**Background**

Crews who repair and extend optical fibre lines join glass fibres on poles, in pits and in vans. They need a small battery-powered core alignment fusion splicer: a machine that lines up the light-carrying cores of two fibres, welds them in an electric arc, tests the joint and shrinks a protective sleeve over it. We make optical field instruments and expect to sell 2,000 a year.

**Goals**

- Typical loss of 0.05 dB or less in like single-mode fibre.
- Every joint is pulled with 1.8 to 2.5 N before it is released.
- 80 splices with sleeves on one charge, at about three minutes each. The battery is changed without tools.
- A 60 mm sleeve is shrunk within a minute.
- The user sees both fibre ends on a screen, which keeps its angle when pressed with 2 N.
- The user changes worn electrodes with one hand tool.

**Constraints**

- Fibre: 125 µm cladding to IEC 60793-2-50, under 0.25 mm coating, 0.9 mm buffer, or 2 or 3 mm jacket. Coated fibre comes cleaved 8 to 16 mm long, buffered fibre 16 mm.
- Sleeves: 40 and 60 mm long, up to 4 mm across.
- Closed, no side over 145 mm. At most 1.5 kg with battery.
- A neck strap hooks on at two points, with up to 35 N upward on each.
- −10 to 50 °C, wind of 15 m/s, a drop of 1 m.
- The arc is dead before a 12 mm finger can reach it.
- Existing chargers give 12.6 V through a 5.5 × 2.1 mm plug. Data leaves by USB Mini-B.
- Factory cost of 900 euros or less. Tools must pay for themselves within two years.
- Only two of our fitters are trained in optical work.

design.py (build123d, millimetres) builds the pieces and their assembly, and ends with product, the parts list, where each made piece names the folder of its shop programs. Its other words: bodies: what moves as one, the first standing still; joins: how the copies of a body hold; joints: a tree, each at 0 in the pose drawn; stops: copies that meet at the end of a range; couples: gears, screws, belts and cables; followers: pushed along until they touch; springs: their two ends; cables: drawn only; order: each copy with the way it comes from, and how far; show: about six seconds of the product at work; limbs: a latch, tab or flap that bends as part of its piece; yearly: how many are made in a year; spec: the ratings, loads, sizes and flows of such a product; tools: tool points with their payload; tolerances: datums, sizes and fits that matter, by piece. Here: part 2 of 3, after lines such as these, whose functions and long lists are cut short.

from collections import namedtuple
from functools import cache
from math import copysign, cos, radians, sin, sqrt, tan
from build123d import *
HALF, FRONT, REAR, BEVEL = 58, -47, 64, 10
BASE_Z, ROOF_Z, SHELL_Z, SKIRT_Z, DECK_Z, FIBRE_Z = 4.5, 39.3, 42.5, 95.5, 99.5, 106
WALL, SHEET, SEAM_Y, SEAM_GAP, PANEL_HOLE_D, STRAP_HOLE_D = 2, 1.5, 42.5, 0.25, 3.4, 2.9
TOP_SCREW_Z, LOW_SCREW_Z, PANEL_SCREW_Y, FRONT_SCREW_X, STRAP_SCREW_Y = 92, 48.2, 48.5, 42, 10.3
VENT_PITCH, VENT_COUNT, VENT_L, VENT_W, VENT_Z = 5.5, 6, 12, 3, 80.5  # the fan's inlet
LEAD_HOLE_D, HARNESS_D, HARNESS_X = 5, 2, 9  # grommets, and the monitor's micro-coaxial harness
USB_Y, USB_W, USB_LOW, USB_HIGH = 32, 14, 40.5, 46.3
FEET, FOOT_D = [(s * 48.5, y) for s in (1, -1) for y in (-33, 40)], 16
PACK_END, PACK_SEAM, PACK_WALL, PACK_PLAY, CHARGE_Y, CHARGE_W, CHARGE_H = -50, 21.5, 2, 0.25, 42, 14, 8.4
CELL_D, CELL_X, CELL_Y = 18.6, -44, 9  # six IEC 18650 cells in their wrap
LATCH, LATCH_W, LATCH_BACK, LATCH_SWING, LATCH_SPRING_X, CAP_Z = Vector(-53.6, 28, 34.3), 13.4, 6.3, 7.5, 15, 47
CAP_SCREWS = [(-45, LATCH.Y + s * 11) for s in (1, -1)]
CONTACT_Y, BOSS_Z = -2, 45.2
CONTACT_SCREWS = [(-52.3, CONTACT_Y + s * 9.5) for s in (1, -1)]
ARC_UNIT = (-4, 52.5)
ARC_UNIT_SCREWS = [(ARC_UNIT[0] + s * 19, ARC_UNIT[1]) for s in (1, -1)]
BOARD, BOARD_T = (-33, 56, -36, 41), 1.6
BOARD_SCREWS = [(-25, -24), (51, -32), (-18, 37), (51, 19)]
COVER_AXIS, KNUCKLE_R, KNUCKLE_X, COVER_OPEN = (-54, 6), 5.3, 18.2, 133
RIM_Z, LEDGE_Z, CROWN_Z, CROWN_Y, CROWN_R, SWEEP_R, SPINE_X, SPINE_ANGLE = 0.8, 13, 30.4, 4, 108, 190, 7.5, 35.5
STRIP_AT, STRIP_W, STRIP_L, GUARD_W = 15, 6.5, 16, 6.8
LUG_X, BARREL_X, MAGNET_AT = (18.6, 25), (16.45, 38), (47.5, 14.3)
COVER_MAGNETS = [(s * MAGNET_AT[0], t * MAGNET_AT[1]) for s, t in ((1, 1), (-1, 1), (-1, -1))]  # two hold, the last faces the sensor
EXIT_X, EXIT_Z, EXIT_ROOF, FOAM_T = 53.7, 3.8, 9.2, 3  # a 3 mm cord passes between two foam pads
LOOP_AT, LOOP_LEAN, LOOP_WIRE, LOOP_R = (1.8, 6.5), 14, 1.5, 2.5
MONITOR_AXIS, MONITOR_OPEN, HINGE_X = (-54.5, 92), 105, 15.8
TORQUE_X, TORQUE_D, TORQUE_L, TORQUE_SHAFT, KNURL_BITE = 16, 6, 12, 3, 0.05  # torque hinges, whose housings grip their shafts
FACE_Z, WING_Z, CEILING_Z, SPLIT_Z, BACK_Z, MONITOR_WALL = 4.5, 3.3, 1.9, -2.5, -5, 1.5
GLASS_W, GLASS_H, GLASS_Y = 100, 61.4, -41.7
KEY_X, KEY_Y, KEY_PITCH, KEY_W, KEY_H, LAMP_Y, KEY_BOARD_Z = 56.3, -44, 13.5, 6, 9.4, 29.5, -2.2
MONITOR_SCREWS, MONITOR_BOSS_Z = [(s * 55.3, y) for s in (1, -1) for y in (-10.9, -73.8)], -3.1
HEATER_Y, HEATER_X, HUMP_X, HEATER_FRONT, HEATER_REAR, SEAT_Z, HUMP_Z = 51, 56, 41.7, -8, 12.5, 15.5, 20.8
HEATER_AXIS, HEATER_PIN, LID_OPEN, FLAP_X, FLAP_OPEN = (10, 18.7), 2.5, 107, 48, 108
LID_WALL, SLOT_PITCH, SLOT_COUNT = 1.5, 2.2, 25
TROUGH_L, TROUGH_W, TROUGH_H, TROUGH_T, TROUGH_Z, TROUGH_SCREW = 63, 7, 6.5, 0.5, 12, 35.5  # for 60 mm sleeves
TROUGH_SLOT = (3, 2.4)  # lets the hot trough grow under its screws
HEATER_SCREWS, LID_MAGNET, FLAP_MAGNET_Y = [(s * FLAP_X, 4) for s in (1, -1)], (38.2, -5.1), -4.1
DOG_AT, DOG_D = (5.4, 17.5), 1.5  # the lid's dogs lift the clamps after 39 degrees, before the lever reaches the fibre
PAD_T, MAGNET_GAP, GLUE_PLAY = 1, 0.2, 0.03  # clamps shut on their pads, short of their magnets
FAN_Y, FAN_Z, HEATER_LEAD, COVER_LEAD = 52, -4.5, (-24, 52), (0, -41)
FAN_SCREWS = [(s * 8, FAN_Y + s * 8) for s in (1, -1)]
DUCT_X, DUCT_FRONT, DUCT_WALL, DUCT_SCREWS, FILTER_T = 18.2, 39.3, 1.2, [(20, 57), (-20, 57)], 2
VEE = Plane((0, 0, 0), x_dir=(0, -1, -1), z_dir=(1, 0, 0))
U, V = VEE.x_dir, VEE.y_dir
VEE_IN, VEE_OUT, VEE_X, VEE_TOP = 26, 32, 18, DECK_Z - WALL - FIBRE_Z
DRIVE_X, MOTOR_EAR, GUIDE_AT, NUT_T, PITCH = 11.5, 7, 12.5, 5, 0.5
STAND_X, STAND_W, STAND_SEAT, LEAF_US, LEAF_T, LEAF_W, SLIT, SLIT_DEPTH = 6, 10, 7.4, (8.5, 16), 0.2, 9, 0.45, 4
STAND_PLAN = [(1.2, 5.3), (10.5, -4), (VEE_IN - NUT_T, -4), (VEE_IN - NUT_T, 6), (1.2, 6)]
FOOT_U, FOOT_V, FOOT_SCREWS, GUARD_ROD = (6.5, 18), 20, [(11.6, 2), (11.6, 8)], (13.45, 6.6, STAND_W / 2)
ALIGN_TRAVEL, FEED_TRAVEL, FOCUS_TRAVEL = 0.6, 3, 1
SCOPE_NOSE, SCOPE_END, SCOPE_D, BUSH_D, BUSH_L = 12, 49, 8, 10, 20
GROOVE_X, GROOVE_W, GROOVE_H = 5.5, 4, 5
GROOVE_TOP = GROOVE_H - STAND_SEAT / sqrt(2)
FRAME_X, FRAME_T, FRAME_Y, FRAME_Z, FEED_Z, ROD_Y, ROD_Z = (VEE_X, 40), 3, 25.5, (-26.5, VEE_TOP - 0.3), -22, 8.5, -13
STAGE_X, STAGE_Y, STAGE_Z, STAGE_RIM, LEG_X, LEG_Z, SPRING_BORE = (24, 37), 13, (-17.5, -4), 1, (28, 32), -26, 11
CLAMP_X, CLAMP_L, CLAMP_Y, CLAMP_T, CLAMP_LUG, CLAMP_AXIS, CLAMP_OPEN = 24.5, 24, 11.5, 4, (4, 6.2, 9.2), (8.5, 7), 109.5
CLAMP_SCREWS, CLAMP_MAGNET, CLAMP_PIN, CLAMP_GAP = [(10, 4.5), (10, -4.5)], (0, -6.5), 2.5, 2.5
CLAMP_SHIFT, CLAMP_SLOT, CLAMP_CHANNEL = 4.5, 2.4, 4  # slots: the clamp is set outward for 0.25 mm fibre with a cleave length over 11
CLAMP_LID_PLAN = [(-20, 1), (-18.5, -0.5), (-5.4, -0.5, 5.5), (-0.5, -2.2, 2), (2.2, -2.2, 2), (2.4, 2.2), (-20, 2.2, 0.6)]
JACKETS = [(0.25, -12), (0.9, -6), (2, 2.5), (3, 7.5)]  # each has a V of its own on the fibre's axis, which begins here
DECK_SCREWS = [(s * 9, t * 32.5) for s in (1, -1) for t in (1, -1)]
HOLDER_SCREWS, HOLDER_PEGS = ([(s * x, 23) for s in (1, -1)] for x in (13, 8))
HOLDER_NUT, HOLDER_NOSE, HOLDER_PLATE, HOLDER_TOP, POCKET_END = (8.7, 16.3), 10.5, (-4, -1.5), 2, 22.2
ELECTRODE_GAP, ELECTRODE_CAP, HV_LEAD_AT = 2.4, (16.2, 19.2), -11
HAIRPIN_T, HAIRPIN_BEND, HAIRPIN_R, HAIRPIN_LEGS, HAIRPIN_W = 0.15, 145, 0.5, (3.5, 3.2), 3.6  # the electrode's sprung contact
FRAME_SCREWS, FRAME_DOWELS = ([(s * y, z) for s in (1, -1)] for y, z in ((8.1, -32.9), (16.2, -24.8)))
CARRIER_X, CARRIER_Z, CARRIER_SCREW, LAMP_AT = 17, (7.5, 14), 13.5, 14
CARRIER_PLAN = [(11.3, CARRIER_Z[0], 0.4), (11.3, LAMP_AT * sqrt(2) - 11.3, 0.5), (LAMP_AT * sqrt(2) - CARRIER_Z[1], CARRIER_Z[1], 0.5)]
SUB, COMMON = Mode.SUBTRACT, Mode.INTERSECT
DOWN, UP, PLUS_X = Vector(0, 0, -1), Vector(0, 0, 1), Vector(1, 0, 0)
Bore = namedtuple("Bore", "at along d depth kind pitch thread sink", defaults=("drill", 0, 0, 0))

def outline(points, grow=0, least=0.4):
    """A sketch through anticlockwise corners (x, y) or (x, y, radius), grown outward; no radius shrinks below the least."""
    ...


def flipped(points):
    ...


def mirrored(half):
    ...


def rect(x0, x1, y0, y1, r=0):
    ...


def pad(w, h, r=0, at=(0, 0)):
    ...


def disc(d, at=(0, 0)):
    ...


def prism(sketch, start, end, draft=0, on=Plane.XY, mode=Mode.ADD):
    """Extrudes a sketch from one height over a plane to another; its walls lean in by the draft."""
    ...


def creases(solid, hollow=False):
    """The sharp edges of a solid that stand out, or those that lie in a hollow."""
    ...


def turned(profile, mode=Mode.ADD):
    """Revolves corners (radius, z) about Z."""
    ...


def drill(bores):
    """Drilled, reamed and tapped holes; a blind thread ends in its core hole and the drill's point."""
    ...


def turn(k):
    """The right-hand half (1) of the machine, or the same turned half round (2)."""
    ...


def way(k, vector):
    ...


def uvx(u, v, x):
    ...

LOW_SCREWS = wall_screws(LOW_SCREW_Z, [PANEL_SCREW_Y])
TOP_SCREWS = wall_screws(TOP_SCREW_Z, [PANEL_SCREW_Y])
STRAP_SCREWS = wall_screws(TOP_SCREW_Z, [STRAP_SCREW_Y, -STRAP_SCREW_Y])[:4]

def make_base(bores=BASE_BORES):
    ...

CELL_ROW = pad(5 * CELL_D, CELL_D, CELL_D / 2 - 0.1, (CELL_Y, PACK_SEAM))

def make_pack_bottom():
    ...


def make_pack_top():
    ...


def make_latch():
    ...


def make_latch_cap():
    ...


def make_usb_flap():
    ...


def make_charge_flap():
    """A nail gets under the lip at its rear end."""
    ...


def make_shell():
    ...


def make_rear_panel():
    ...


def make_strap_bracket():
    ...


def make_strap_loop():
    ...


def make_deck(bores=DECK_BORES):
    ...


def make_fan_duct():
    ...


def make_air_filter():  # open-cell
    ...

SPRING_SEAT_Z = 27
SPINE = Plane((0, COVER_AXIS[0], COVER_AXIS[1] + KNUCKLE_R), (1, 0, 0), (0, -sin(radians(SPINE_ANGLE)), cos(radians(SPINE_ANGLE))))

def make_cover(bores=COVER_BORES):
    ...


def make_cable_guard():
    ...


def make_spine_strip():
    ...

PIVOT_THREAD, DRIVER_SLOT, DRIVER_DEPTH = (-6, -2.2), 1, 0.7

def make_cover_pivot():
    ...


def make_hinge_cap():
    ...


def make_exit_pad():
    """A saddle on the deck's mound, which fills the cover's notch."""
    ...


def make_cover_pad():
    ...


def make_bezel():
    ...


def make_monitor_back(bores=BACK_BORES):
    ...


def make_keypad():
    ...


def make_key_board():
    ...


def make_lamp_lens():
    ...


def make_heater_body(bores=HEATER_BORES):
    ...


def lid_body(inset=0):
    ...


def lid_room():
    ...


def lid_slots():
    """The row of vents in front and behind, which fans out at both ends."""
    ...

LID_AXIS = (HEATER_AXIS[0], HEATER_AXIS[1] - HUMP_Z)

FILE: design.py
# The knurls cut their own way: the filled plastic bears next to no stretch
LID_BORES = [Bore((s * HUMP_X, y, z - HUMP_Z), (-s, 0, 0), d, 5.5, "ream") for s in (1, -1) for (y, z), d in ((HEATER_AXIS, HEATER_PIN - 0.01), (DOG_AT, DOG_D + GLUE_PLAY))]

def make_heater_lid(bores=LID_BORES):
    y, z = LID_AXIS
    with BuildPart() as lid:
        add(lid_body())
        prism(outline(mirrored([(30, -13, 2), (41, -9.3, 0.5), (41, -7)])), 0, 1.6, 5)  # grip
        fillet(creases(lid.part, hollow=True).filter_by(Axis.X), LID_WALL / 2)
        add(lid_room(), mode=SUB)
        add(lid_slots(), mode=SUB)
        for s in (1, -1):
            with BuildPart():  # knuckle
                prism(outline([(3.7, z - 2.8, 1.5), (y + 2.3, z - 2.4, 2.3), (y + 2.4, 0), (y + 2.35, 2), (6.5, 2), (6.5, 0), (3.6, 0)]), s * 36, s * 42, on=Plane.YZ)
                prism(outline([(s * 37.3, -5), (s * 41.4, -5), (s * 41.5, 0), (s * 41.4, 3), (s * 37.3, 3), (s * 37.2, 0)][::s]), -15, 0, on=Plane.XZ, mode=COMMON)
            prism(disc(3.1, (s * LID_MAGNET[0], LID_MAGNET[1])), 0, 2, mode=SUB)
        drill(bores)
    return lid.part


FLAP_BORES = [Bore((6, 0, 0), -PLUS_X, HEATER_PIN + 0.15, 13)]
FLAP_SCOOP, FLAP_LOW = (-4.7, 4.7, -1.2, 3.1), SEAT_Z + PAD_T - HEATER_AXIS[1]
DOG_NOTCH = rect(-7, 7, -6, -3)


def flap_scoop():
    return prism(rect(*FLAP_SCOOP, 1.5), 20.2, 17.5, 5, Plane.XZ, Mode.PRIVATE)


def make_heater_clamp(bores=FLAP_BORES):
    y, low = -HEATER_AXIS[0], FLAP_LOW
    with BuildPart() as clamp:
        prism(rect(-5.9, 5.9, -20, 2.4, 0.6), low, 4.3, 1)
        prism(outline([(-21, low), (2.45, low, 2.2), (2.45, 5), (-21, 5)]), -7, 7, on=Plane.YZ, mode=COMMON)
        prism(rect(-4.3, 4.3, y + 0.8, -2.4, 0.6), low, 2.7, 1, mode=SUB)  # cored
        prism(disc(5.1, (0, y + FLAP_MAGNET_Y)), low, SEAT_Z + MAGNET_GAP + 3 - HEATER_AXIS[1], mode=SUB)
        prism(disc(3.6, (0, y + FLAP_MAGNET_Y)), low, 2.7, 0.5, mode=SUB)
        prism(DOG_NOTCH, low, 2.7, 1, mode=SUB)
        add(flap_scoop(), mode=SUB)
        drill(bores)
    return clamp.part


LEVER_PLAN = [(-8, 2.4, 0.4), (-3.5, 0.6, 2), (-1.6, -3, 3), (-1.8, -13.5, 0.6), (-0.2, -13.5, 0.6), (2.9, -1, 3), (2.9, 3, 2), (-8, 4, 0.6)]
LEVER_BORES = [Bore((0, 0, SHEET), DOWN, HEATER_PIN - KNURL_BITE, 3, "ream")]


def make_heater_lever(bores=LEVER_BORES):
    with BuildPart() as lever:
        prism(outline(LEVER_PLAN), 0, SHEET)
        drill(bores)
    return lever.part


TROUGH_FLOOR = pad(2 * TROUGH_SCREW + 6, TROUGH_W - 4 * TROUGH_T - 0.2, 1)


def channel(w, h, r):
    return outline([(-w / 2, -h, r), (w / 2, -h, r), (w / 2, 0), (-w / 2, 0)])


def make_trough():
    top = Plane.YZ.shift_origin((0, 0, TROUGH_H))
    with BuildPart() as trough:
        prism(channel(TROUGH_W, TROUGH_H, 2 * TROUGH_T), -TROUGH_L / 2, TROUGH_L / 2, on=top)
        prism(channel(TROUGH_W - 2 * TROUGH_T, TROUGH_H - TROUGH_T, TROUGH_T), -40, 40, on=top, mode=SUB)
        prism(TROUGH_FLOOR, 0, TROUGH_T)
        with BuildSketch():
            with GridLocations(2 * TROUGH_SCREW, 0, 2, 1):
                SlotOverall(*TROUGH_SLOT)
        extrude(amount=TROUGH_T, mode=SUB)
    return trough.part


def make_heater_window():
    with BuildPart() as window:
        prism(pad(70, 5.5, 1), 0, 1.5)
    return window.part


def make_heater_pad():
    with BuildPart() as rubber:
        prism(pad(11.5, 3.2, 0.5), 0, PAD_T)
    return rubber.part


# ---- Alignment unit

def drive_bores(at, along, across, wall):
    """A stepper's seat: the way for its screw and two threads."""
    return [Bore(at, along, 3.4, wall + 1)] + [Bore(at + across * s * MOTOR_EAR, along, 2, wall + 1, "tap", 0.4) for s in (1, -1)]


ALIGN_AT, FOCUS_AT, FEED_AT = uvx(VEE_OUT, 0, DRIVE_X), uvx(VEE_OUT, 0, -DRIVE_X), Vector(FRAME_X[1], 0, FEED_Z)
FEED_ACROSS, VEE_T = Vector(0, -1, 0), VEE_OUT - VEE_IN
FOOT_SEATS = [uvx(u, VEE_OUT, STAND_X + x) for u, x in FOOT_SCREWS]
VEE_BORES = [b._replace(at=way(k, b.at), along=way(k, b.along)) for k in (1, 2) for b in [
    Bore(U * VEE_OUT, -U, BUSH_D - 0.02, VEE_T + 1, "ream"), Bore(uvx(VEE_OUT, HV_LEAD_AT, 0), -U, 2.2, 10.5), Bore(ALIGN_AT + V * GUIDE_AT, -U, 2, VEE_T + 1, "ream"),
    *drive_bores(ALIGN_AT, -U, V, VEE_T), *drive_bores(FOCUS_AT, -U, V, VEE_T),
    *[Bore(at, -V, 2.4, VEE_T + 1) for at in FOOT_SEATS],
    *[Bore((VEE_X, y, z), -PLUS_X, 2.5, 7.5, "tap", 0.45, 6) for y, z in FRAME_SCREWS],
    *[Bore((VEE_X, y, z), -PLUS_X, 1.99, 4, "ream") for y, z in FRAME_DOWELS],
    *[Bore((x, y, VEE_TOP), DOWN, 2, 4, "ream") for x, y in HOLDER_PEGS],
    *[Bore((x, y, VEE_TOP), DOWN, 2.5, 7, "tap", 0.45) for x, y in DECK_SCREWS if y > 0],
    *[Bore((x, y, VEE_TOP), DOWN, 2, 4, "tap", 0.4) for x, y in HOLDER_SCREWS]]]
KEEL_IN, KEEL_OUT = VEE_IN * sqrt(2), VEE_OUT * sqrt(2)
VEE_HALF = [(KEEL_OUT - 42.5, -42.5, 1), (KEEL_OUT + VEE_TOP - 4, VEE_TOP - 4, 0.5), (36, VEE_TOP - 4, 0.5), (36, VEE_TOP, 0.5),
            (20.5, VEE_TOP, 0.5), (20.5, VEE_TOP - 3, 0.5), (KEEL_IN + VEE_TOP - 3, VEE_TOP - 3, 0.4)]
# A ledge with a relieved corner runs along each flank: the leaf feet lie against it, parallel to the fibre
LEDGE_V = VEE_IN - 1.5
VEE_HALF += [(uvx(u, v, 0).Y, uvx(u, v, 0).Z, r) for u, v, r in (
    (FOOT_U[1] - 1.4, VEE_IN, 0), (FOOT_U[1] - 1, VEE_IN + 0.7, 0.4), (FOOT_U[1], VEE_IN + 0.7, 0.4), (FOOT_U[1], LEDGE_V, 0.4))]
VEE_SECTION = VEE_HALF + [(0, -LEDGE_V * sqrt(2), 1)] + flipped(VEE_HALF)


def make_alignment_base():
    with BuildPart() as base:
        prism(outline(VEE_SECTION), -VEE_X, VEE_X, on=Plane.YZ)
        drill(VEE_BORES)
    return base.part


FRAME_SECTION = [(x, z, 0.4) for x, z in [
    (FRAME_X[0], -36.5), (FRAME_X[0] + FRAME_T, -36.5), (FRAME_X[0] + FRAME_T, -29.5), (FRAME_X[1], -29.5), (FRAME_X[1], FRAME_Z[1]),
    (FRAME_X[1] - FRAME_T, FRAME_Z[1]), (FRAME_X[1] - FRAME_T, FRAME_Z[0]), (FRAME_X[0] + FRAME_T, FRAME_Z[0]), (FRAME_X[0] + FRAME_T, FRAME_Z[1]), (FRAME_X[0], FRAME_Z[1])]]
FRAME_BORES = [
    *drive_bores(FEED_AT, -PLUS_X, FEED_ACROSS, FRAME_T), Bore(FEED_AT + FEED_ACROSS * GUIDE_AT, -PLUS_X, 2, FRAME_T + 1, "ream"),
    *[Bore((FRAME_X[1], s * ROD_Y, ROD_Z), -PLUS_X, 3 + GLUE_PLAY, 23, "ream") for s in (1, -1)], Bore((FRAME_X[1], 0, ROD_Z), -PLUS_X, 3.1, FRAME_T + 1),
    Bore((FRAME_X[0], -GUIDE_AT, FEED_Z), PLUS_X, 4, FRAME_T + 1), *[Bore((FRAME_X[0], y, z), PLUS_X, 2.9, FRAME_T + 1) for y, z in FRAME_SCREWS],
    *[Bore((FRAME_X[0], y, z), PLUS_X, 2.01, FRAME_T + 1, "ream") for y, z in FRAME_DOWELS]]


def make_feed_frame():
    with BuildPart() as frame:
        prism(outline(FRAME_SECTION), -FRAME_Y, FRAME_Y, on=Plane.XZ)
        drill(FRAME_BORES)
    return frame.part


def make_channel_plug():
    """Shuts an end of the feed frame against draught and dust."""
    with BuildPart() as foam:
        prism(pad(FRAME_X[1] - FRAME_X[0] - 2 * FRAME_T, VEE_TOP - FRAME_Z[0], 0.5), 0, FOAM_T)
    return foam.part


STAGE_PLAN = mirrored([(7, LEG_Z), (STAGE_Y, STAGE_Z[0]), (STAGE_Y, STAGE_Z[1] + STAGE_RIM)])
STAGE_TAPS = [Bore((CLAMP_X + x, y, STAGE_Z[1]), DOWN, 2, 5.2, "tap", 0.4, 4) for x, y in CLAMP_SCREWS]
ROD_BORES = [Bore((STAGE_X[0], s * ROD_Y, ROD_Z), PLUS_X, 7 + GLUE_PLAY, 14, "ream") for s in (1, -1)]  # for ball bushings LM3UU
SPRING_SEAT, SCREW_WAY = Bore((STAGE_X[0], 0, ROD_Z), PLUS_X, 4.5, SPRING_BORE), Bore((LEG_X[0], 0, FEED_Z), PLUS_X, 3.5, 5)
STAGE_SLOT = 2 * CLAMP_Y + 0.04  # locates the clamp

def make_feed_stage():
    with BuildPart() as stage:
        prism(outline(STAGE_PLAN), *STAGE_X, on=Plane.YZ)
        for ends in zip(STAGE_X, LEG_X):
            prism(rect(*ends, -STAGE_Y, STAGE_Y), STAGE_Z[0], LEG_Z, mode=SUB)
        prism(pad(100, STAGE_SLOT), STAGE_Z[1], 0, mode=SUB)
        drill([*ROD_BORES, SPRING_SEAT, SCREW_WAY, *STAGE_TAPS])
    return stage.part


def link(big, small, length):
    """The outline round two circles."""
    with BuildSketch() as plan:
        with BuildLine():
            lean = (big - small) / length
            a, b = Vector(lean, sqrt(1 - lean ** 2)) * big, Vector(lean, sqrt(1 - lean ** 2)) * small + (length, 0)
            Line(a, b)
            ThreePointArc(b, (length + small, 0), (b.X, -b.Y))
            Line((b.X, -b.Y), (a.X, -a.Y))
            ThreePointArc((a.X, -a.Y), (-big, 0), a)
        make_face()
    return plan.face()


NUT_PLAN, ARM_PLAN, ARM_T = link(3.8, 2.6, GUIDE_AT), link(5.4, 3.3, DRIVE_X), 4
NUT_BORES = [Bore((0, 0, NUT_T), DOWN, 3, NUT_T + 2, "tap", PITCH), Bore((GUIDE_AT, 0, NUT_T), DOWN, 2, NUT_T + 1, "ream")]
ARM_BORES = [Bore((DRIVE_X, 0, ARM_T), DOWN, 3, ARM_T + 2, "tap", PITCH), Bore((0, 0, ARM_T), DOWN, SCOPE_D, ARM_T + 1, "ream")]


def make_drive_nut():
    with BuildPart() as nut:
        prism(NUT_PLAN, 0, NUT_T)
        drill(NUT_BORES)
    return nut.part


def make_focus_arm():
    with BuildPart() as arm:
        prism(ARM_PLAN, 0, ARM_T)
        drill(ARM_BORES)
    return arm.part


GUIDE_PROFILE = [(0, -11), (0.8, -11), (1 - GLUE_PLAY / 2, -10.7), (1 - GLUE_PLAY / 2, 0), (1.5, 0), (1.7, 0.2), (1.7, 0.8), (1.5, 1), (0, 1)]


def make_guide_pin():
    with BuildPart() as pin:
        turned(GUIDE_PROFILE)
    return pin.part


def slits(v0, v1):
    for u in LEAF_US:
        prism(rect(u - SLIT / 2, u + SLIT / 2, v0, v1), 0, STAND_W, mode=SUB)


GROOVE_SEAT = GROOVE_W + 0.05


def make_groove_stand():
    edge = STAND_PLAN[3][1]
    with BuildPart() as stand:
        prism(outline(STAND_PLAN), 0, STAND_W)
        prism(pad(STAND_SEAT * sqrt(2), GROOVE_SEAT, at=(0, GROOVE_TOP)).rotate(Axis.Z, 45), 0, STAND_W, mode=SUB)  # the slot that locates the V-groove
        slits(edge - SLIT_DEPTH, edge)
    return stand.part


# The guard rod catches the outer leaf 0.3 past its travel, should a hand push the stand off its nut
FOOT_BORES = [*[Bore((u, VEE_IN, x), (0, -1, 0), 2, VEE_IN - FOOT_V + 1.5, "tap", 0.4) for u, x in FOOT_SCREWS],
              Bore((GUARD_ROD[0], VEE_IN, GUARD_ROD[2]), (0, -1, 0), 3 + GLUE_PLAY, VEE_IN - FOOT_V + 1.5, "ream")]


def make_leaf_foot():
    with BuildPart() as foot:
        prism(rect(*FOOT_U, FOOT_V, VEE_IN), 0, STAND_W)
        slits(FOOT_V, FOOT_V + SLIT_DEPTH)
        drill(FOOT_BORES)
    return foot.part


LEAF_V = (STAND_PLAN[3][1] - SLIT_DEPTH, FOOT_V + SLIT_DEPTH)


def make_leaf():
    """A clipped corner at the foot shows which way it is set."""
    x, y = (LEAF_V[1] - LEAF_V[0]) / 2, LEAF_W / 2
    with BuildPart() as leaf:
        prism(outline([(-x, -y, 0.5), (x, -y, 0.5), (x, y - 1.5), (x - 1.5, y), (-x, y, 0.5)]), 0, LEAF_T)
    return leaf.part


def make_leaf_shim():
    """Fills the slit beside the leaf, to a film of glue."""
    with BuildPart() as shim:
        prism(pad(SLIT_DEPTH, LEAF_W, 0.5), 0, LEAF_T)
    return shim.part


SCOPE_STOP, SCOPE_R = VEE_IN + BUSH_L + FOCUS_TRAVEL, SCOPE_D / 2 - 0.015
SCOPE_PROFILE = [(1.75, SCOPE_NOSE), (2.8, SCOPE_NOSE), (3, SCOPE_NOSE + 0.2), (3, 16), (SCOPE_R, 17.5), (SCOPE_R, SCOPE_STOP),
                 (6, SCOPE_STOP), (6.2, SCOPE_STOP + 0.2), (6.2, SCOPE_END), (1.75, SCOPE_END)]
OBJECTIVE_THREAD = Bore((0, 0, SCOPE_NOSE), UP, 4, 5.5, "tap", 0.5)


def make_scope_barrel():
    with BuildPart() as barrel:
        turned(SCOPE_PROFILE)
        drill([OBJECTIVE_THREAD])
    return barrel.part


CLAMP_BORES = [Bore((CLAMP_LUG[0], *CLAMP_AXIS), -PLUS_X, CLAMP_PIN - 0.02, 2 * CLAMP_LUG[0] + 1, "ream")]
CLAMP_LID_BORES = [Bore((0, 0, CLAMP_L), DOWN, CLAMP_PIN + 0.05, CLAMP_L + 1, "ream")]
CLAMP_SINK, MAGNET_SINK, LID_NOTCH = 2.2, 5 + MAGNET_GAP - CLAMP_GAP, (-3.9, 2 * CLAMP_LUG[0] + 0.2)


def make_clamp_base():
    half, y, top = CLAMP_LUG
    with BuildPart() as base:
        prism(pad(CLAMP_L, 2 * CLAMP_Y), 0, CLAMP_T)
        prism(rect(-half, half, y, CLAMP_Y), CLAMP_T, top)
        for d, start in JACKETS:
            tip = CLAMP_T - d / sqrt(2)
            prism(outline([(0, tip), (d, tip + d), (-d, tip + d)]), start, CLAMP_L, on=Plane.YZ, mode=SUB)
            if start > -CLAMP_L / 2:
                add(Solid.make_cone(0, d, d, Plane((start, 0, tip)), 180).rotate(Axis((start, 0, 0), UP), 90), mode=SUB)
        with BuildSketch():
            with Locations(*[(x - CLAMP_SHIFT / 2, y) for x, y in CLAMP_SCREWS]):
                SlotCenterToCenter(CLAMP_SHIFT, CLAMP_SLOT)
        extrude(amount=CLAMP_T, mode=SUB)
        with BuildSketch(Plane.XY.offset(CLAMP_T)):  # channels for the screws' heads, open at the outer end
            with Locations(*CLAMP_SCREWS):
                SlotCenterToCenter(2 * CLAMP_SHIFT, CLAMP_CHANNEL)
        extrude(amount=-CLAMP_SINK, mode=SUB)
        prism(disc(6.1, CLAMP_MAGNET), CLAMP_T, CLAMP_T - MAGNET_SINK, mode=SUB)
        drill(CLAMP_BORES)
    return base.part


def make_left_clamp_base():
    return make_clamp_base().mirror(Plane.YZ)


def make_clamp_lid():
    end, width = LID_NOTCH
    with BuildPart() as lid:
        prism(outline(CLAMP_LID_PLAN), 0, CLAMP_L)
        prism(rect(end, 5, -5, 5), (CLAMP_L - width) / 2, (CLAMP_L + width) / 2, mode=SUB)
        drill(CLAMP_LID_BORES)
    return lid.part


def make_clamp_pad():
    """Stepped, so that it presses each jacket by 0.15 with the lid shut."""
    with BuildPart() as rubber:
        prism(pad(CLAMP_L, 4, 0.5), 0, CLAMP_GAP)
        for d, start in JACKETS[1:]:
            prism(rect(start, CLAMP_L, -3, 3), 0, d / 2 - 0.15, mode=SUB)
    return rubber.part


HOOD_Z, HOOD_ROOM = (HOLDER_PLATE[1] + 0.2, HOLDER_TOP + 1.4), rect(-3.85, 3.85, HOLDER_NOSE - 2, POCKET_END + 1.7)
INSERT_Z, POCKET_Z, HV_HOLE = 1.2, -2.4, (0, POCKET_END - 0.9)


def make_electrode_holder():
    """The electrode lies in two V lands, with its cap against the rear one; walls round it reach up into the cover."""
    low, top = HOLDER_PLATE
    with BuildPart() as holder:
        prism(rect(-15.5, 15.5, 12.3, 25.5, 1), low, top)
        prism(rect(-3.65, 3.65, HOLDER_NOSE, POCKET_END + 1.5, 0.5), low, HOLDER_TOP, 0.6)
        prism(disc(5.4, HOLDER_NUT), top, INSERT_Z)
        prism(pad(1, 4, at=(HOLDER_NUT[0] + 3.5, HOLDER_NUT[1])), top, HOOD_Z[0])  # the cover's heel bears here
        for screw_at, peg_at, peg_w in zip(HOLDER_SCREWS, HOLDER_PEGS, (3, 1.2)):  # a round peg and a relieved one
            prism(pad(9.6, 4.6, 2.2, ((screw_at[0] + peg_at[0]) / 2, peg_at[1])), low, VEE_TOP, 0.5)
            peg = disc(1.98, peg_at) & pad(peg_w, 3, at=peg_at)
            prism(peg, VEE_TOP, VEE_TOP - 1.8)
            prism(peg, VEE_TOP - 1.8, VEE_TOP - 2.4, 25)
            prism(disc(2.4, screw_at), top, VEE_TOP, 0.5, mode=SUB)
            prism(disc(2, peg_at), top, VEE_TOP + 1.5, 0.5, mode=SUB)
        prism(outline([(0, -sqrt(2)), *mirrored([(2.1, 2.1 - sqrt(2)), (2.15, HOLDER_TOP + 0.1)])]), -ELECTRODE_CAP[0], 0, on=Plane.XZ, mode=SUB)
        prism(rect(-2.2, 2.2, 12.3, 14.4), HOLDER_TOP, -1.8, 0.5, mode=SUB)
        prism(rect(-2.2, 2.2, ELECTRODE_CAP[0] - 0.02, POCKET_END + 0.02), HOLDER_TOP, POCKET_Z, 0.5, mode=SUB)
        prism(disc(1.4, HV_HOLE), POCKET_Z, low, mode=SUB)
        prism(disc(3, HOLDER_NUT), INSERT_Z, INSERT_Z - 3, mode=SUB)
        prism(disc(2.2, HOLDER_NUT), INSERT_Z - 3, INSERT_Z - 3.8, mode=SUB)
    return holder.part


def make_electrode_cover():
    """A hood whose skirt makes the way from the electrode to any metal 9 long; its screw draws it on the electrode and on its heel."""
    (low, top), (x, y) = HOOD_Z, HOLDER_NUT
    plan = [(-5, HOLDER_NOSE, 0.5), (5, HOLDER_NOSE, 0.5), (5, y - 4, 0.5), (x + 4.1, y - 4, 1.5), (x + 4.1, y + 4, 1.5), (5, y + 4, 0.5), (5, 25.1, 1), (-5, 25.1, 1)]
    with BuildPart() as cover:
        prism(outline(plan), low, top, 1)
        prism(HOOD_ROOM, low, HOLDER_TOP + 0.2, 0.6, mode=SUB)
        prism(pad(3, 1.2, at=(0, 13.35)), HOLDER_TOP + 0.2, 1)  # presses between the lands
        prism(disc(5.8, HOLDER_NUT), low, INSERT_Z + 0.2, mode=SUB)
        prism(disc(2.4, HOLDER_NUT), INSERT_Z, top, mode=SUB)
    return cover.part


def make_electrode_contact():
    """A hairpin, which presses the electrode's cap on its shoulder."""
    with BuildPart() as contact:
        with BuildSketch(Plane.XZ):
            with BuildLine():
                back = Line((0, HAIRPIN_T / 2), (HAIRPIN_LEGS[0], HAIRPIN_T / 2))
                bow = JernArc(back @ 1, back % 1, HAIRPIN_R + HAIRPIN_T / 2, HAIRPIN_BEND)
                PolarLine(bow @ 1, HAIRPIN_LEGS[1], HAIRPIN_BEND)
            trace(line_width=HAIRPIN_T)
        extrude(amount=HAIRPIN_W / 2, both=True)
    return contact.part


CARRIER_BORES = [b for s in (1, -1) for b in (
    Bore((s * GROOVE_X, 0, CARRIER_Z[1]), DOWN, 3.05, 8.5, "ream"), Bore((s * CARRIER_SCREW, 0, CARRIER_Z[1]), DOWN, 2.4, 8.5),
    Bore((U if s > 0 else V) * -LAMP_AT, U if s > 0 else V, 3.1, 7.5))]


def make_presser_carrier():
    with BuildPart() as carrier:
        prism(outline(mirrored(CARRIER_PLAN)), -CARRIER_X, CARRIER_X, on=Plane.YZ)
        drill(CARRIER_BORES)
    return carrier.part


PRESSER_DROP, PRESSER_LIFT, TIP_L = 0.6, 1, 3
COLLAR_Z = CARRIER_Z[1] + PRESSER_DROP
PRESSER_TOP = SPRING_SEAT_Z + DECK_Z - FIBRE_Z - PRESSER_LIFT
PRESSER_PROFILE = [(0, GROOVE_TOP + TIP_L), (1.3, GROOVE_TOP + TIP_L), (1.5, GROOVE_TOP + TIP_L + 0.2), (1.5, COLLAR_Z), (2.3, COLLAR_Z), (2.3, COLLAR_Z + 1),
                   (1.1, COLLAR_Z + 1), (1.1, PRESSER_TOP), (0, PRESSER_TOP)]


def make_presser():
    with BuildPart() as presser:
        turned(PRESSER_PROFILE)
    return presser.part


def make_main_board():
    with BuildPart() as board:
        prism(rect(*BOARD), 0, BOARD_T)
        with Locations(*BOARD_SCREWS):
            Hole(1.35)
    return board.part


# Coil springs: outside, wire, fitted length, free length, coils
FEED_SPRING = (4, 0.3, STAGE_X[0] + SPRING_BORE - FRAME_X[0] - FRAME_T, 37.5, 19)
FOCUS_SPRING = (12, 0.7, SCOPE_STOP - VEE_OUT, 22, 5)  # 2 N and more keep the barrel on one flank of its thread and one side of its bush
PRESSER_SPRING = (2.7, 0.16, PRESSER_TOP + PRESSER_LIFT - COLLAR_Z - 1, 6.4, 10)  # 0.06 N, so that the glass slides under it
LATCH_SPRING = (5, 0.5, CAP_Z - LATCH.Z - LATCH_BACK, 8.8, 4)


def tube(outside, bore, length):
    with BuildPart() as part:
        prism(disc(outside), 0, length)
        if bore:
            Hole(bore / 2)
    return part.part


def make_spring(outside, wire, fitted, *_):
    return tube(outside, outside - 2 * wire, fitted)


# ---- Bought parts

def screw(d, length, head_d, head_h, crown_d, socket=0, point=0.25):
    with BuildPart() as part:
        turned([(0, -length), (d / 2 - min(point, 0.9), -length), (d / 2, point - length), (d / 2, 0), (head_d / 2, 0),
                (head_d / 2, head_h * 0.45), (crown_d / 2, head_h), (0, head_h)])
        if socket:
            with BuildSketch(Plane.XY.offset(head_h)):
                RegularPolygon(socket / 2, 6, major_radius=False)
            extrude(amount=-0.55 * head_h, mode=SUB)
        else:
            for size in ((0.55 * head_d, 0.6), (0.6, 0.55 * head_d)):
                prism(pad(*size), head_h / 2, head_h, mode=SUB)
    return part.part


def blocks(*boxes, holes=(), hole_d=2.4):
    """A unit drawn as boxes (x0, x1, y0, y1, z0, z1), with its fixing holes."""
    with BuildPart() as part:
        for *plan, z0, z1 in boxes:
            prism(rect(*plan), z0, z1)
        for at in holes:
            prism(disc(hole_d, at), -50, 50, mode=SUB)
    return part.part


def revolved(profile):
    with BuildPart() as part:
        turned(profile)
    return part.part


def make_grommet(wall, bore=3.4):
    r = LEAD_HOLE_D / 2
    return revolved([(bore / 2, -0.8), (r + 0.7, -0.8), (r + 0.7, 0), (r - 0.05, 0), (r - 0.05, wall), (r + 0.7, wall), (r + 0.7, wall + 0.8), (bore / 2, wall + 0.8)])


def make_stepper():
    with BuildPart() as motor:
        prism(pad(19, 10, 3), -1.2, 0)
        prism(disc(10), -15, 0)
        prism(disc(2), -5, 0, mode=SUB)
        with GridLocations(2 * MOTOR_EAR, 0, 2, 1):
            Hole(1.1)
    return motor.part


def make_v_groove():  # 90 degrees, for 125 um cladding to IEC 60793-2-50
    with BuildPart() as block:
        flank = [(GROOVE_W / 2, 0), (GROOVE_W / 2, GROOVE_H - 1), (1, GROOVE_H), (0.1, GROOVE_H)]
        prism(outline([*flank, (0, GROOVE_H - 0.1), *flipped(flank)]), -2, 3.5, on=Plane.YZ)
        prism(rect(2, 4, -3, 3), GROOVE_H - 1, GROOVE_H, mode=SUB)  # the coating of an 8 mm cleave hangs free
    return block.part


def make_cell_pack():
    with BuildPart() as pack:
        prism(CELL_ROW.moved(Pos(0, -PACK_SEAM)), CELL_X, CELL_X + 66, on=Plane.YZ)
        prism(disc(CELL_D, (CELL_X + 75, 0)), -29, 37, on=Plane.XZ)
        prism(rect(CELL_X + 66, CELL_X + 82, 29, 53), -3, 3)
    return pack.part


def make_film_heater():
    top = Plane.YZ.shift_origin((0, 0, 5))
    with BuildPart() as film:
        prism(channel(TROUGH_W + 0.6, 5.3, 2 * TROUGH_T + 0.3), -30, 30, on=top)
        prism(channel(TROUGH_W, 5, 2 * TROUGH_T), -30, 30, on=top, mode=SUB)
    return film.part


def make_fan():
    with BuildPart() as fan:
        prism(pad(20, 20, 2), -6, 0)
        Hole(9)
        prism(disc(9), -6, 0)
        prism(pad(19, 1.5), -1, 0)
        with GridLocations(16, 16, 2, 2):
            Hole(1.1)
    return fan.part


def make_display():
    with BuildPart() as display:
        prism(pad(105.5, 67.2, at=(0, -0.75)), -3, 0)
        prism(pad(GLASS_W, GLASS_H, 0.8), 0, 2.3)
    return display.part


# ---- Places

def seat(at, outward, across=None):
    return Plane(at, x_dir=across, z_dir=outward).location


SIDES, SIGNS = (1, 2), (1, -1)
DECK, ARC = Pos(0, 0, DECK_Z), Pos(0, 0, FIBRE_Z)
HALVES = [ARC * turn(k) for k in SIDES]
MONITOR = Pos(0, *MONITOR_AXIS) * Plane.XZ.location
HEATER = Pos(0, HEATER_Y, DECK_Z)
CLAMPS = [ARC * Pos(s * CLAMP_X, 0, STAGE_Z[1]) for s in SIGNS]
FLAPS = [HEATER * Pos(s * FLAP_X, *HEATER_AXIS) for s in SIGNS]
BRACKETS = [turn(k) * Pos(HALF, 0, TOP_SCREW_Z) * Plane.YZ.location for k in SIDES]
FEEDS = [h * seat(FEED_AT, -PLUS_X, FEED_ACROSS) for h in HALVES]
ALIGNS = [h * seat(ALIGN_AT, -U, V) for h in HALVES]
FOCUSES = [h * seat(FOCUS_AT, -U, V) for h in HALVES]
DRIVES = FEEDS + ALIGNS + FOCUSES
NUTS = [d * Pos(0, 0, FRAME_T) for d in FEEDS] + [d * Pos(0, 0, VEE_T) for d in ALIGNS]
FLEXURES = [h * VEE.offset(STAND_X).location for h in HALVES]
SCOPES = [h * seat((0, 0, 0), U, PLUS_X) for h in HALVES]
PRESSERS = [h * Pos(GROOVE_X, 0, 0) for h in HALVES]
KEYPADS = [MONITOR * Pos(s * KEY_X, KEY_Y) for s in SIGNS]
OVER = Rot(180, 0, 0)

if __name__ == "__main__":
    cap_2x4, cap_2x5, cap_2x10 = (screw(2, length, 3.8, 2, 3.5, 1.5) for length in (4, 5, 10))
    tapping, long_tapping = screw(2.2, 6.5, 4.2, 1.8, 2.8, point=1.7), screw(2.2, 13, 4.2, 1.8, 2.8, point=1.7)
    pan_screw, short_pan_screw = (screw(2.5, length, 5, 2.1, 2.9) for length in (8, 6))
    button_screw, front_screw = screw(3, 6, 5.7, 1.65, 2.6, 2), screw(3, 6, 5.6, 2.4, 3.2)
    insert, small_insert = revolved([(1.5, -4), (2, -4), (2, 0), (1.5, 0)]), revolved([(1, -3), (1.5, -3), (1.5, 0), (1, 0)])
    magnet, small_magnet, large_magnet = tube(4, 0, 3), tube(3, 0, 2), tube(5, 0, 3)
    foot = revolved([(0, -BASE_Z), (FOOT_D / 2 - 1.3, -BASE_Z), (FOOT_D / 2, 0), (0, 0)])
    stepper, lead_screw = make_stepper(), revolved([(0, -5), (0.98, -5), (0.98, 0.05), (1.5, 0.05), (1.5, 10.5), (0, 10.5)])
    electrode = revolved([(0, ELECTRODE_GAP / 2), (1, 5), (1, ELECTRODE_CAP[0]), *[(2, y) for y in ELECTRODE_CAP], (0, ELECTRODE_CAP[1])])
    lamp = revolved([(0, -4), (0.6, -4), (0.6, 0), (1.9, 0), (1.9, 1), (1.5, 1), (1.5, 3.7), (0.9, 4.8), (0, 5.2)])
    objective = revolved([(0, -1), (2.6, -1), (2.6, 0), (2, 0), (2, 4), (0, 4)])
    camera = blocks((-4.3, 4.3, -4.3, 4.3, 0, 4))
    arc_unit = blocks((-15, 15, -7.5, 7.5, -5.5, 13), (-22, 22, -4, 4, 0, 1.5), holes=[(19, 0), (-19, 0)])

    bay_contacts = blocks((-3, 1.3, -6, 6, -28, 0), (-3, 2.7, -12.3, 12.3, 0, 1.5), *[(1.3, 2.3, y - 1, y + 1, -25, -22.4) for y in (-4, 0, 4)], holes=[(0, 9.5), (0, -9.5)])
    pack_contacts = blocks((0, PACK_WALL, -6, 6, -3, 3), (PACK_WALL + 0.05, 4, -7.5, 7.5, -4.5, 4.5), (1, 3, -5, 5, -2, 2))
    charge_socket = blocks((-4.5, 4.5, -4.5, 4.5, -12, 0)) - Cylinder(3, 18)
    leaf, shim, nut, guide_pin = make_leaf(), make_leaf_shim(), make_drive_nut(), make_guide_pin()
    assembly = Compound(children=[
        Location() * make_base(),  # Base-1
        *[Pos(*at, BASE_Z) * foot for at in FEET],  # Foot
        *[seat(at + inward * (SHEET + 0.05), -inward) * insert for at, inward in LOW_SCREWS],  # Base insert
        Pos(LATCH) * Plane.XZ.location * make_latch(),  # Latch-1
        Pos(LATCH.X, LATCH.Y, CAP_Z) * make_latch_cap(),  # Latch cap-1
        Pos(LATCH + (LATCH_SPRING_X, 0, LATCH_BACK)) * make_spring(*LATCH_SPRING),  # Latch spring-1
        *[Pos(*at, CAP_Z + 1.8) * tapping for at in CAP_SCREWS],  # Latch screw
        Pos(CONTACT_SCREWS[0][0], CONTACT_Y, BOSS_Z) * bay_contacts,  # Bay contacts-1
        Pos(*ARC_UNIT, BOSS_Z) * arc_unit,  # Arc unit-1
        *[Pos(*at, BOSS_Z + 1.5) * tapping for at in CONTACT_SCREWS + ARC_UNIT_SCREWS],  # Unit screw
        Pos(0, 0, BOSS_Z) * make_main_board(),  # Main board-1
        *[Pos(*at, BOSS_Z + BOARD_T) * tapping for at in BOARD_SCREWS],  # Board screw
        Location() * make_pack_bottom(),  # Battery bottom-1
        Location() * make_pack_top(),  # Battery top-1
        Pos(0, 0, PACK_SEAM) * make_cell_pack(),  # Cell pack-1
        Pos(PACK_END, CONTACT_Y, PACK_SEAM) * pack_contacts,  # Battery contacts-1
        Pos(HALF - 2.3, CHARGE_Y, PACK_SEAM) * Plane.YZ.location * charge_socket,  # Charge socket-1
        Pos(HALF - 0.1, CHARGE_Y, PACK_SEAM) * Plane.YZ.location * make_charge_flap(),  # Charge flap-1
        Location() * make_shell(),  # Shell-1
        seat((HARNESS_X, FRONT, MONITOR_AXIS[1]), (0, 1, 0)) * make_grommet(SHEET, HARNESS_D),  # Shell grommet-1
        Location() * make_rear_panel(),  # Rear panel-1
        Pos(0, REAR - SHEET, VENT_Z - 0.9) * Plane.XZ.location * make_air_filter(),  # Air filter-1
        Pos(HALF, USB_Y, (USB_LOW + USB_HIGH) / 2) * Plane.YZ.location * make_usb_flap(),  # USB flap-1
        *[seat(at, -inward) * button_screw for at, inward in LOW_SCREWS + TOP_SCREWS[:2]],  # Panel screw
        *[seat(at, -inward) * front_screw for at, inward in TOP_SCREWS[2:]],  # Front screw
        *[b * make_strap_bracket() for b in BRACKETS],  # Strap bracket
        *[b * Pos(0, LOOP_AT[1], LOOP_AT[0]) * Rot(-LOOP_LEAN, 0, 0) * make_strap_loop() for b in BRACKETS],  # Strap loop
        *[seat(at - inward * 2.8, -inward) * pan_screw for at, inward in STRAP_SCREWS],  # Strap screw
        DECK * make_deck(),  # Deck-1
        *[DECK * Plane.YZ.offset(s * EXIT_X - FOAM_T / 2).location * make_exit_pad() for s in SIGNS],  # Exit pad
        *[DECK * Pos(*at, -2.3) * magnet for at in COVER_MAGNETS[:2]],  # Deck magnet
        DECK * Pos(*COVER_MAGNETS[2], -7.5) * tube(4, 0, 8),  # Cover sensor-1
        *[DECK * Pos(*at, -WALL) * make_grommet(WALL) for at in (HEATER_LEAD, COVER_LEAD)],  # Deck grommet
        DECK * Pos(0, FAN_Y, FAN_Z) * make_fan(),  # Fan-1
        *[DECK * Pos(*at, FAN_Z - 6) * OVER * cap_2x10 for at in FAN_SCREWS],  # Fan screw
        Location() * make_fan_duct(),  # Fan duct-1
        *[DECK * Pos(*at) * tapping for at in DUCT_SCREWS],  # Duct screw
        DECK * make_cover(),  # Wind cover-1
        DECK * Pos(0, *COVER_AXIS) * Plane.YZ.location * make_cable_guard(),  # Cable guard-1
        DECK * SPINE.location * Pos(0, STRIP_AT) * make_spine_strip(),  # Spine strip-1
        *[DECK * seat((s * LUG_X[1], *COVER_AXIS), (s, 0, 0), UP) * make_cover_pivot() for s in SIGNS],  # Cover pivot
        *[DECK * seat((s * (KNUCKLE_X - 0.2), *COVER_AXIS), (s, 0, 0)) * tube(7, 3.2, 0.9) for s in SIGNS],  # Cover washer
        *[DECK * Pos(*at, RIM_Z + 0.1) * magnet for at in COVER_MAGNETS],  # Cover magnet
        *[DECK * Pos(s * EXIT_X, 0, EXIT_ROOF - FOAM_T) * make_cover_pad() for s in SIGNS],  # Cover pad
        ARC * make_presser_carrier(),  # Presser carrier-1
        *[ARC * Pos(s * CARRIER_SCREW, 0, CARRIER_Z[0]) * OVER * long_tapping for s in SIGNS],  # Carrier screw
        *[s * Pos(0, 0, -LAMP_AT - 1) * lamp for s in SCOPES],  # Backlight LED
        *[p * make_presser() for p in PRESSERS],  # Presser
        *[p * Pos(0, 0, GROOVE_TOP) * tube(2.6, 0, TIP_L) for p in PRESSERS],  # Presser tip
        *[p * Pos(0, 0, COLLAR_Z + 1) * make_spring(*PRESSER_SPRING) for p in PRESSERS],  # Presser spring
        MONITOR * make_bezel(),  # Bezel-1
        MONITOR * make_monitor_back(),  # Monitor back-1
        MONITOR * Pos(0, GLASS_Y, CEILING_Z) * make_display(),  # Display-1
        *[k * make_keypad() for k in KEYPADS],  # Keypad
        *[k * Pos(0, 0, KEY_BOARD_Z) * make_key_board() for k in KEYPADS],  # Key board
        *[k * Pos(0, LAMP_Y, WING_Z - 2.8) * make_lamp_lens() for k in KEYPADS],  # Lamp lens
        *[MONITOR * Pos(*at, BACK_Z) * OVER * tapping for at in MONITOR_SCREWS],  # Monitor screw
        *[seat((s * TORQUE_X, *MONITOR_AXIS), (s, 0, 0)) * tube(TORQUE_D, TORQUE_SHAFT - 0.01, TORQUE_L) for s in SIGNS],  # Torque housing
        *[seat((s * (TORQUE_X - 5.5), *MONITOR_AXIS), (s, 0, 0)) * tube(TORQUE_SHAFT, 0, TORQUE_L + 5.5) for s in SIGNS],  # Torque shaft
        *[seat((s * BARREL_X[1], *MONITOR_AXIS), (s, 0, 0)) * make_hinge_cap() for s in SIGNS],  # Hinge cap
        HEATER * make_heater_body(),  # Heater body-1
        *[HEATER * Pos(*at, -WALL) * OVER * tapping for at in HEATER_SCREWS],  # Heater screw
        HEATER * Pos(0, HEATER_FRONT + 0.15, 15.5) * Rot(89.4, 0, 0) * make_heater_window(),  # Heater window-1
        HEATER * Pos(0, 0, TROUGH_Z) * make_trough(),  # Trough-1
        HEATER * Pos(0, 0, TROUGH_Z) * make_film_heater(),  # Film heater-1
        *[HEATER * Pos(s * TROUGH_SCREW, 0, TROUGH_Z + TROUGH_T) * tapping for s in SIGNS],  # Trough screw
        HEATER * Pos(0, 0, HUMP_Z) * make_heater_lid(),  # Heater lid-1
        *[f * make_heater_clamp() for f in FLAPS],  # Heater clamp
        HEATER * seat((37.2, *HEATER_AXIS), PLUS_X) * tube(HEATER_PIN, 0, 21.5),  # Lever pin-1
        HEATER * seat((-37.2, *HEATER_AXIS), -PLUS_X) * tube(HEATER_PIN, 0, 19),  # Heater pin-1
        *[HEATER * seat((s * 38, *DOG_AT), (s, 0, 0)) * tube(DOG_D, 0, 6) for s in SIGNS],  # Lid dog
        HEATER * Pos(HEATER_X + 0.3, *HEATER_AXIS) * Plane.YZ.location * make_heater_lever(),  # Heater lever-1
        *[HEATER * Pos(s * LID_MAGNET[0], LID_MAGNET[1], z) * small_magnet for z in (HUMP_Z - 2, HUMP_Z) for s in SIGNS],  # Lid magnet
        *[HEATER * Pos(s * FLAP_X, FLAP_MAGNET_Y, z) * large_magnet for z in (SEAT_Z - 3, SEAT_Z + MAGNET_GAP) for s in SIGNS],  # Heater clamp magnet
        *[HEATER * Pos(s * FLAP_X, 0, SEAT_Z) * make_heater_pad() for s in SIGNS],  # Heater pad
        ARC * make_alignment_base(),  # Alignment base-1
        *[DECK * Pos(*at) * short_pan_screw for at in DECK_SCREWS],  # Deck screw
        *[d * stepper for d in DRIVES],  # Stepper
        *[d * lead_screw for d in DRIVES],  # Lead screw
        *[d * Pos(s * MOTOR_EAR, 0, -1.2) * OVER * cap_2x4 for d in DRIVES for s in SIGNS],  # Stepper screw
        *[n * nut for n in NUTS],  # Drive nut
        *[n * Pos(GUIDE_AT, 0, NUT_T + t) * guide_pin for n, t in zip(NUTS, [FEED_TRAVEL] * 2 + [ALIGN_TRAVEL] * 2)],  # Guide pin
        *[f * make_leaf_foot() for f in FLEXURES],  # Leaf foot
        *[h * seat(at, V) * cap_2x10 for h in HALVES for at in FOOT_SEATS],  # Foot screw
        *[f * seat((u - LEAF_T, sum(LEAF_V) / 2, STAND_W / 2), PLUS_X, (0, 1, 0)) * leaf for f in FLEXURES for u in LEAF_US],  # Leaf spring
        *[f * seat((u, v, STAND_W / 2), PLUS_X, (0, 1, 0)) * shim for v in (LEAF_V[1] - SLIT_DEPTH / 2, LEAF_V[0] + SLIT_DEPTH / 2) for f in FLEXURES for u in LEAF_US],  # Leaf shim
        *[f * seat(GUARD_ROD, (0, 1, 0)) * tube(3, 0, 18) for f in FLEXURES],  # Guard rod
        *[f * make_groove_stand() for f in FLEXURES],  # Groove stand
        *[h * Pos(GROOVE_X, GROOVE_TOP, GROOVE_TOP - GROOVE_H) * make_v_groove() for h in HALVES],  # V-groove
        *[s * Pos(0, 0, VEE_IN) * tube(BUSH_D, SCOPE_D, BUSH_L) for s in SCOPES],  # Focus bush
        *[s * Pos(0, 0, VEE_OUT) * make_spring(*FOCUS_SPRING) for s in SCOPES],  # Focus spring
        *[h * seat(uvx(VEE_OUT + 0.5, HV_LEAD_AT, 0), -U) * tube(2.25, 1.2, 10) for h in HALVES],  # Lead bush
        *[s * make_scope_barrel() for s in SCOPES],  # Microscope barrel
        *[s * Pos(0, 0, SCOPE_NOSE) * objective for s in SCOPES],  # Objective
        *[s * Pos(0, 0, SCOPE_END) * camera for s in SCOPES],  # Camera
        *[s * Pos(0, 0, VEE_IN - FOCUS_TRAVEL - ARM_T) * Rot(0, 0, 180) * make_focus_arm() for s in SCOPES],  # Focus arm
        *[h * make_feed_frame() for h in HALVES],  # Feed frame
        *[h * seat((FRAME_X[0] + FRAME_T, *at), PLUS_X) * pan_screw for h in HALVES for at in FRAME_SCREWS],  # Frame screw
        *[h * seat((FRAME_X[0] - 3, *at), PLUS_X) * tube(2, 0, 6) for h in HALVES for at in FRAME_DOWELS],  # Frame dowel
        *[h * seat((sum(FRAME_X) / 2, s * FRAME_Y, (VEE_TOP + FRAME_Z[0]) / 2), (0, -s, 0), PLUS_X) * make_channel_plug() for h in HALVES for s in SIGNS],  # Channel plug
        *[h * seat((FRAME_X[0], s * ROD_Y, ROD_Z), PLUS_X) * tube(3, 0, 22) for h in HALVES for s in SIGNS],  # Guide rod
        *[h * seat((STAGE_X[1] + 0.3, 0, ROD_Z), PLUS_X) * tube(3, 0, 10) for h in HALVES],  # Home sensor
        *[h * make_feed_stage() for h in HALVES],  # Feed stage
        *[h * seat((sum(STAGE_X) / 2 - 5, s * ROD_Y, ROD_Z), PLUS_X) * tube(7, 3.03, 10) for h in HALVES for s in SIGNS],  # Ball bushing
        *[h * seat((FRAME_X[0] + FRAME_T, 0, ROD_Z), PLUS_X) * make_spring(*FEED_SPRING) for h in HALVES],  # Feed spring
        CLAMPS[0] * make_clamp_base(),  # Clamp base-1
        CLAMPS[1] * make_left_clamp_base(),  # Left clamp base-1
        *[c * turn(k) * Pos(*at, CLAMP_T - CLAMP_SINK) * cap_2x5 for k, c in zip(SIDES, CLAMPS) for at in CLAMP_SCREWS],  # Clamp screw
        *[c * Pos(*CLAMP_MAGNET, CLAMP_T - MAGNET_SINK) * tube(6, 0, 5) for c in CLAMPS],  # Clamp magnet
        *[c * Pos(-CLAMP_L / 2, *CLAMP_AXIS) * Plane.YZ.location * make_clamp_lid() for c in CLAMPS],  # Clamp lid
        *[c * seat((-CLAMP_L / 2, *CLAMP_AXIS), PLUS_X) * tube(CLAMP_PIN, 0, CLAMP_L) for c in CLAMPS],  # Clamp pin
        *[c * turn(k) * Pos(0, 0, CLAMP_T) * make_clamp_pad() for k, c in zip(SIDES, CLAMPS)],  # Clamp pad
        *[h * make_electrode_holder() for h in HALVES],  # Electrode holder

        *[h * Pos(*at, HOLDER_PLATE[1]) * cap_2x10 for h in HALVES for at in HOLDER_SCREWS],  # Holder screw
        *[h * Pos(*HOLDER_NUT, INSERT_Z) * small_insert for h in HALVES],  # Holder insert
        *[h * seat((0, POCKET_END, POCKET_Z), (0, -1, 0), UP) * make_electrode_contact() for h in HALVES],  # Electrode contact
        *[h * Rot(-90, 0, 0) * electrode for h in HALVES],  # Electrode
        *[h * make_electrode_cover() for h in HALVES],  # Electrode cover
        *[h * Pos(*HOLDER_NUT, HOOD_Z[1]) * cap_2x5 for h in HALVES],  # Electrode screw
    ])


# ---- Product

def made(name, material, finish, **more):
    return {name: {"folder": name.lower().replace(" ", "_"), "material": material, "finish": finish, **more}}


def bought(what, *names, **more):
    return {name: {"bought": what, **more} for name in names}


def copies(name, *numbers):
    return [f"{name}-{n}" for n in numbers]


def spot(place, *offset):
    return list((place * Pos(*offset or (0, 0, 0))).position)


def axis(place):
    return list(Plane(place).z_dir)


def hinge(name, on, at, along, **more):
    return {"name": name, "type": "hinge", "on": on, "moves": name, "at": list(at), "axis": list(along), **more}


def slide(name, on, at, along, low, high, **more):
    return {**hinge(name, on, at, along, **more), "type": "slide", "range": [low, high]}


def stop(joint, at, *between):
    return {"joint": joint, "at": at, "between": list(between)}


def put(names, way_in, travel=30, **more):
    return {"put": names.split(", ") if isinstance(names, str) else names, "from": list(way_in), "travel": travel, **more}


def group(name, first, *steps):
    return {"group": name, "steps": [{"put": first.split(", ")}, *steps]}


GREY, BLACK = "#5c5e62 plastic", "#1c1c1e plastic"
STEPPER = "geared stepper motor 10 mm 5 V 0.5 W 1:100 with M3 x 0.5 lead screw"
TORQUE_HINGE = "friction torque hinge 0.12 N m, knurled housing 6 x 12 and knurled 3 mm shaft"
X, Y = (1, 0, 0), (0, 1, 0)
MINUS_X, MINUS_Y = (-1, 0, 0), (0, -1, 0)
OUT = {1: X, 2: MINUS_X}

pieces = {
    **made("Base", "PC-ABS V0", GREY), **made("Latch", "PA6-GF30", BLACK), **made("Latch cap", "PC-ABS V0", BLACK),
    **made("Battery bottom", "PC-ABS V0", BLACK), **made("Battery top", "PC-ABS V0", BLACK),
    **made("Charge flap", "rubber EPDM", "black rubber"), **made("USB flap", "rubber EPDM", "black rubber"),
    **made("Shell", "aluminium 5052-H32", "aluminium"), **made("Rear panel", "aluminium 5052-H32", "aluminium"),
    **made("Strap bracket", "zinc", "nickel"), **made("Strap loop", "stainless spring steel 301", "stainless steel"),
    **made("Deck", "aluminium A380", "#5c5e62 paint"), **made("Fan duct", "PC-ABS V0", BLACK),
    **made("Exit pad", "foam", "black rubber"), **made("Cover pad", "foam", "black rubber"), **made("Air filter", "foam", "black rubber"), **made("Channel plug", "foam", "black rubber"),
    **made("Wind cover", "PC-ABS V0", "#66686c plastic"), **made("Cable guard", "PC-ABS V0", BLACK), **made("Spine strip", "PC-ABS V0", BLACK),
    **made("Cover pivot", "stainless steel 303", "stainless steel", threads=[{"male": True, "d": 4, "pitch": 0.5, "from": [0, 0, PIVOT_THREAD[1]], "to": [0, 0, PIVOT_THREAD[0]]}]),
    **made("Presser carrier", "aluminium 6063-T6", "black anodised aluminium"), **made("Presser", "brass C360", "brass"),
